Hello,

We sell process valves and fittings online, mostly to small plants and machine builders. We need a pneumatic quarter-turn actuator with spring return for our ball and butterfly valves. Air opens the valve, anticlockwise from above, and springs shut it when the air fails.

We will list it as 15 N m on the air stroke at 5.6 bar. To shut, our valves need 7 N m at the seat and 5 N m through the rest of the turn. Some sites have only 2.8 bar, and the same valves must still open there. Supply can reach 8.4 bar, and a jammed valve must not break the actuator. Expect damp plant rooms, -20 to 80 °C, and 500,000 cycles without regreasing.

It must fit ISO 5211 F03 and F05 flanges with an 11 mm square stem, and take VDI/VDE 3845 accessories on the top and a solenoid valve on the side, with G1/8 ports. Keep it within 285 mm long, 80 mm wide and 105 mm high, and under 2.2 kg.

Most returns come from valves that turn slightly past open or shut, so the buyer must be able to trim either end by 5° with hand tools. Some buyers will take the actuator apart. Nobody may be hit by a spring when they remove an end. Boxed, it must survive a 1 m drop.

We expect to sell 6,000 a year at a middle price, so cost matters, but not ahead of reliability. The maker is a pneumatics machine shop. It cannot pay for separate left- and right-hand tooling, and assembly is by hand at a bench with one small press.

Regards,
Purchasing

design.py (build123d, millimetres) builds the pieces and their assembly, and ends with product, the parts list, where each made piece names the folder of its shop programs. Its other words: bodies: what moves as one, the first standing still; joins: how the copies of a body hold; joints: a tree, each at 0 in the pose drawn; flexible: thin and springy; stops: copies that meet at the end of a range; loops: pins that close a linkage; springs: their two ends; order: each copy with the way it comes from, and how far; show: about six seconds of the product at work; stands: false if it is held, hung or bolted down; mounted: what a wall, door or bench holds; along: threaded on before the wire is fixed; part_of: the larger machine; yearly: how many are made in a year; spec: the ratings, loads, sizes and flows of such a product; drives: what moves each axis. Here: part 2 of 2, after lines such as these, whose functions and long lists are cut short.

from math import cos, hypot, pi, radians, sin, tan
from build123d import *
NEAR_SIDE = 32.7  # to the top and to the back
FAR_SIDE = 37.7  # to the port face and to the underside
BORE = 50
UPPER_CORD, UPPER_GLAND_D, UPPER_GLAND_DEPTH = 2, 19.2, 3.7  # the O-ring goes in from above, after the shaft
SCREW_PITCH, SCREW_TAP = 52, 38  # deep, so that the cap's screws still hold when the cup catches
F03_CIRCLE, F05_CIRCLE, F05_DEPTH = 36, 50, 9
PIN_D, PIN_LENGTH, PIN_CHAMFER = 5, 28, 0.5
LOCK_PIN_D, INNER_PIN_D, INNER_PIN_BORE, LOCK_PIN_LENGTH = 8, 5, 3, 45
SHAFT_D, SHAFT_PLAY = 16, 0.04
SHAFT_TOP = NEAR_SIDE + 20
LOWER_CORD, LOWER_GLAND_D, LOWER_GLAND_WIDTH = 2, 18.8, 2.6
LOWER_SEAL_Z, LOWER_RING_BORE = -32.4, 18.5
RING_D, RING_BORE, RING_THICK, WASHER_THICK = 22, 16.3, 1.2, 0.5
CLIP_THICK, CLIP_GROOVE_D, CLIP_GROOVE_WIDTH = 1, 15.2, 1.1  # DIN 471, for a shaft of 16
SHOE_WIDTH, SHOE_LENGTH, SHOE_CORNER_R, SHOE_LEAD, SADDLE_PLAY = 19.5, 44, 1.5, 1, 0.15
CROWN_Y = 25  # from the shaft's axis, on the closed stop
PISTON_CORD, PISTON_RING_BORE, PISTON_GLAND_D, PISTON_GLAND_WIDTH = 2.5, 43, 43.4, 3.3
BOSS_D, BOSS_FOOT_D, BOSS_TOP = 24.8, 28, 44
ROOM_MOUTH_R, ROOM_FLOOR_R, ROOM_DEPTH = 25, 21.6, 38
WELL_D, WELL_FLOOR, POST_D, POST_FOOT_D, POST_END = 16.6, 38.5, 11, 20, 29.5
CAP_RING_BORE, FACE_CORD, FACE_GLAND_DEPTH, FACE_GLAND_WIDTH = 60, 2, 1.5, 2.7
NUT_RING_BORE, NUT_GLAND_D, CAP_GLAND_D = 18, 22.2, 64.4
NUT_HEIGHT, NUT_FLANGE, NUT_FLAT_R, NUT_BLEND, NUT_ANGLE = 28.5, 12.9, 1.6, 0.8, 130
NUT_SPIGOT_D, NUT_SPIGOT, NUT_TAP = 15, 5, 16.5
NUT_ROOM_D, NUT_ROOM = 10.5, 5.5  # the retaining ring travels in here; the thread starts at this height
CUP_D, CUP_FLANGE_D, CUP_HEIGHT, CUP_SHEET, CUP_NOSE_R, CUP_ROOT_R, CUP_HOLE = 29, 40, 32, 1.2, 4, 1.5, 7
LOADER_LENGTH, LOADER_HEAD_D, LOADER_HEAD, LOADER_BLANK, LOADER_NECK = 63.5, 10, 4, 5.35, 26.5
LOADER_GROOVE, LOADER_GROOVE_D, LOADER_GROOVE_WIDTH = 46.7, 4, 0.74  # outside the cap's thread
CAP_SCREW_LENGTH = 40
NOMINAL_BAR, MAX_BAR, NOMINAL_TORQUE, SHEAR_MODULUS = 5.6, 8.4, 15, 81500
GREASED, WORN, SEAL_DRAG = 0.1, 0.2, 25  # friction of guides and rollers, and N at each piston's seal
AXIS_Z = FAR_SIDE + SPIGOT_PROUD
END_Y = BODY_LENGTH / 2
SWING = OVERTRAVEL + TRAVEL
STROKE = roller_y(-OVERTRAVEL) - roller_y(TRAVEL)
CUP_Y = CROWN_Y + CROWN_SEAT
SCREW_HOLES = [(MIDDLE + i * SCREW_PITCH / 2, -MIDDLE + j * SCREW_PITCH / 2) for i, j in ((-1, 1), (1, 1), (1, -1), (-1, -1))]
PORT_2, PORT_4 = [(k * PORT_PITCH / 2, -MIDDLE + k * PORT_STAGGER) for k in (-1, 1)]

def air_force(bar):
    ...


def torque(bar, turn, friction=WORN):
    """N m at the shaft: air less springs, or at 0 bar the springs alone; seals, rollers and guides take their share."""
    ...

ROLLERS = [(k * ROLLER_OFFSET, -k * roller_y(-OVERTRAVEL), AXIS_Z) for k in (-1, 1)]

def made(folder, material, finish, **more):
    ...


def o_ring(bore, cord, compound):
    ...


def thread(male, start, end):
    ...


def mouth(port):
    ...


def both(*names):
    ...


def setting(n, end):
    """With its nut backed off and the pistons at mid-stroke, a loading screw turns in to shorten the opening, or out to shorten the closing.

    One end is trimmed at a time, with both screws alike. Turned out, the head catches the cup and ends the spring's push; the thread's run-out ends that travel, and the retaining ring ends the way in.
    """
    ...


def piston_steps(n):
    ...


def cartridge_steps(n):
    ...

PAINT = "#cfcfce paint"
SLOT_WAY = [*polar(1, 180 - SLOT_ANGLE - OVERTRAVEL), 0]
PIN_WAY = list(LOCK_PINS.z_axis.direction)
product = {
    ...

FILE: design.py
    "pieces": {
        "Body": made("body", "aluminium 6063-T6", "#cbcbca anodised aluminium", threads=[thread(False, [x, k * END_Y, z], [x, k * (END_Y - SCREW_TAP), z]) for x, z in SCREW_HOLES for k in (-1, 1)]),
        "Cap": made("cap", "aluminium A380", PAINT, threads=[thread(False, [0, 0, POST_END], [0, 0, WELL_FLOOR])]),
        "Lock nut": made("lock_nut", "aluminium A380", PAINT, threads=[thread(False, [0, 0, NUT_ROOM], [0, 0, NUT_ROOM + NUT_TAP])]),
        "Piston": made("piston", "aluminium A380", "aluminium"),
        "Shaft": made("shaft", "stainless steel 303", "stainless steel"),  # cold-drawn bar, 1.4305+C700
        "Yoke": made("yoke", "tool steel O1", "steel"),
        "Roller": made("roller", "tool steel O1", "steel"),
        "Upper bush": made("upper_bush", "acetal (POM)", "white plastic"),
        "Lower bush": made("lower_bush", "acetal (POM)", "white plastic"),
        "Sliding seal": made("sliding_seal", "TPU", "#30343a plastic"),  # 55 Shore D, greased
        "Pad": made("pad", "PTFE", "dark grey plastic"),
        "Spring": made("spring", "spring steel", "blackened steel"),  # SiCr wire 1.7102, shot-peened
        "Spring cup": made("spring_cup", "steel DC01", "zinc steel"),
        "Loading screw": made("loading_screw", "bolt steel 23MnB4", "zinc steel", threads=[thread(True, [0, 0, LOADER_NECK], [0, 0, LOADER_LENGTH])]),
        "Support ring": made("support_ring", "aluminium 6061-T6", "aluminium"),
        "Centring ring": made("centring_ring", "aluminium 6061-T6", "anodised aluminium"),
        "Cap screw": {"bought": f"ISO4762 M6x{CAP_SCREW_LENGTH}", "material": "stainless steel 304", "finish": "stainless steel"},  # to be ordered fully threaded
        "Roller pin": {"bought": f"DIN 6325 hardened and ground dowel pin {PIN_D} x {PIN_LENGTH}", "material": "bearing steel 100Cr6", "finish": "steel"},
        "Outer yoke pin": {"bought": f"DIN 1481 spring pin {LOCK_PIN_D} x {LOCK_PIN_LENGTH}", "material": "spring steel", "finish": "blackened steel"},
        "Inner yoke pin": {"bought": f"DIN 1481 spring pin {INNER_PIN_D} x {LOCK_PIN_LENGTH}", "material": "spring steel", "finish": "blackened steel"},
        "Washer": {"bought": f"DIN 988 shim washer {SHAFT_D} x {RING_D} x {WASHER_THICK}", "material": "stainless steel 304", "finish": "stainless steel"},
        "Circlip": {"bought": f"DIN 471 circlip {SHAFT_D} x {CLIP_THICK}", "material": "stainless spring steel 301", "finish": "stainless steel", "flexible": True},
        "Retaining ring": {"bought": f"DIN 6799 retaining ring {LOADER_GROOVE_D}", "material": "stainless spring steel 301", "finish": "stainless steel", "flexible": True},
        "Piston O-ring": o_ring(PISTON_RING_BORE, PISTON_CORD, "NBR"),
        "Cap O-ring": o_ring(CAP_RING_BORE, FACE_CORD, "NBR"),
        "Nut O-ring": o_ring(NUT_RING_BORE, FACE_CORD, "NBR"),
        "Upper shaft O-ring": o_ring(SHAFT_D, UPPER_CORD, "FKM"),
        "Lower shaft O-ring": o_ring(LOWER_RING_BORE, LOWER_CORD, "FKM"),
    },
    # Each spring keeps its cup in the seat of its piston over the whole stroke
    "bodies": {
        "housing": ["Body-1"],
        "shaft": ["Shaft-1", "Yoke-1", "Outer yoke pin-1", "Inner yoke pin-1", "Lower shaft O-ring-1", "Washer-1", "Circlip-1"],
        "near piston": ["Piston-1", "Piston O-ring-1", "Sliding seal-1", "Pad-1", "Pad-2", "Roller pin-1", "Spring cup-1"],
        "far piston": ["Piston-2", "Piston O-ring-2", "Sliding seal-2", "Pad-3", "Pad-4", "Roller pin-2", "Spring cup-2"],
        "near roller": ["Roller-1"],
        "far roller": ["Roller-2"],
        "near screw": ["Loading screw-1", "Retaining ring-1"],
        "far screw": ["Loading screw-2", "Retaining ring-2"],
        "near nut": ["Lock nut-1"],
        "far nut": ["Lock nut-2"],
    },
    "joins": [
        ["Centring ring-1", "Body-1", "press"],
        ["Upper bush-1", "Body-1", "press"],
        ["Lower bush-1", "Body-1", "press"],
        ["Outer yoke pin-1", "Yoke-1", "press"],
        ["Outer yoke pin-1", "Shaft-1", "press"],
        ["Inner yoke pin-1", "Outer yoke pin-1", "press"],
        ["Circlip-1", "Shaft-1", "snap"],
        *([*pair, "snap"] for pair in both("Retaining ring", "Loading screw")),
        *([*pair, "press"] for pair in both("Roller pin", "Piston")),
        *([f"Pad-{n}", f"Piston-{(n + 1) // 2}", "press"] for n in (1, 2, 3, 4)),  # the bore keeps them in their seats
    ],
    # The shaft runs from the closed stop, at the valve's -1 degree, to 90 as the screws are set; with them backed out, the skirts meet the caps' lugs at 91
    "joints": [
        {"name": "shaft", "type": "hinge", "on": "housing", "moves": "shaft", "at": [0, 0, AXIS_Z], "axis": [0, 0, 1], "range": [0, SWING]},
        {"name": "near piston", "type": "slide", "on": "housing", "moves": "near piston", "at": [0, -CROWN_Y, AXIS_Z], "axis": [0, -1, 0], "range": [0, STROKE]},
        {"name": "far piston", "type": "slide", "on": "housing", "moves": "far piston", "at": [0, CROWN_Y, AXIS_Z], "axis": [0, 1, 0], "range": [0, STROKE]},
        {"name": "near roller", "type": "hinge", "on": "near piston", "moves": "near roller", "at": ROLLERS[0], "axis": [0, 0, 1]},
        {"name": "far roller", "type": "hinge", "on": "far piston", "moves": "far roller", "at": ROLLERS[1], "axis": [0, 0, 1]},
        *setting(1, "near"),
        *setting(2, "far"),
    ],
    "loops": [{"between": ["shaft", f"{end} roller"], "type": "slot", "at": at, "axis": [0, 0, 1], "along": SLOT_WAY} for end, at in zip(("near", "far"), ROLLERS)],
    # Closed, the springs press each arm's tips onto the opposite crown; open, the air presses each crown onto its screw head
    "stops": [
        {"joint": "shaft", "at": 0, "between": ["Piston-1", "Piston-2"]},
        *({"joint": "shaft", "at": SWING, "between": pair} for pair in both("Piston", "Loading screw")),
        *({"joint": f"{end} nut", "at": 0, "between": pair} for end, pair in zip(("near", "far"), both("Lock nut", "Cap"))),
    ],
    "springs": [
        {"copy": f"Spring-{n}", "from": ["housing", [0, k * (END_Y + ROOM_DEPTH), AXIS_Z]], "to": [f"{end} piston", [0, k * (CUP_Y + CUP_SHEET), AXIS_Z]]}
        for n, k, end in ((1, -1, "near"), (2, 1, "far"))],
    "drives": [
        {"joint": f"{end} piston", "by": ["Body-1", f"Piston-{n}"], "rated": int(air_force(NOMINAL_BAR)), "peak": int(air_force(MAX_BAR)), "speed": 60}
        for n, end in ((1, "near"), (2, "far"))],
    # Both pistons go in together, greased, with the shaft turned to about 100 degrees: pads and shoes guide them before the rollers meet the slots,
    # and they turn the shaft to closed. A press holds each spring while its screw goes in and, wound out, takes its ring. Neither move is listed
    "order": [
        {"put": ["Body-1"]},
        {"put": ["Upper bush-1"], "path": [[0, 0, -6], [0, -90, 0]]},
        {"put": ["Lower bush-1"], "path": [[0, 0, 8], [0, -90, 0]]},
        {"put": ["Yoke-1"], "from": [0, -1, 0], "travel": 95},
        {"group": "shaft", "steps": [
            {"put": ["Shaft-1"]},
            {"put": ["Lower shaft O-ring-1"], "from": [0, 0, -1], "travel": 8}]},
        {"put": ["@shaft"], "from": [0, 0, -1], "travel": 95},
        {"put": ["Outer yoke pin-1"], "from": PIN_WAY, "travel": 95},
        {"put": ["Inner yoke pin-1"], "from": PIN_WAY, "travel": 95},
        *({"put": [name], "from": [0, 0, 1], "travel": 24} for name in ("Upper shaft O-ring-1", "Support ring-1", "Washer-1", "Circlip-1")),
        *piston_steps(1),
        *piston_steps(2),
        *cartridge_steps(1),
        *cartridge_steps(2),
        {"put": ["Centring ring-1"], "from": [0, 0, -1], "travel": 6},
    ],
    "show": [
        {"move": {"shaft": SWING}, "seconds": 1.8},
        {"move": {"shaft": 0}, "seconds": 1.4},
        {"move": {"shaft": SWING}, "seconds": 1.6},
        {"move": {"shaft": 0}, "seconds": 1.2},
    ],
    "stands": False,
    "mounted": ["Body-1"],
    "part_of": "quarter-turn process valve",
    "spec": {
        "size": [FAR_SIDE + NEAR_SIDE, 2 * (END_Y + BOSS_TOP + NUT_HEIGHT), AXIS_Z + SHAFT_TOP],
        "grams": 2050,
        "mates": [["Body-1", "G1/8"], ["Body-1", f"PCD {F03_CIRCLE}"], ["Body-1", f"PCD {F05_CIRCLE}"], ["Body-1", "M5"], ["Shaft-1", "M6"]],
        # The most that a stuck valve sees. F05 bears 125 N m; a valve on F03 must break away under 32 N m, ISO 5211
        "loads": [{"in": "Body-1", "bar": MAX_BAR}, {"joint": "shaft", "newton_metres": round(torque(MAX_BAR, 0, GREASED))}],
        # The air stroke: at the nominal pressure each piston gives half of the nominal torque, and compresses the springs as well
        "work": [
            {"drive": f"{end} piston", "by": "fluid", "out": "shaft", "travel": SWING, "newtons": 500 * NOMINAL_TORQUE, "rated": int(air_force(NOMINAL_BAR))}
            for end in ("near", "far")],
        "flows": [
            {"of": "air", "bar": MAX_BAR, "in": mouth(PORT_4), "out": [0, (SHOE_LENGTH / 2 + CROWN_Y) / 2, AXIS_Z + BORE / 3], "bore": 3},
            *({"of": "air", "bar": 0.1, "in": mouth(PORT_2), "out": [0, k * END_Y, AXIS_Z - BORE / 2 + 2.5], "bore": 2.5} for k in (-1, 1)),
        ],
    },
}
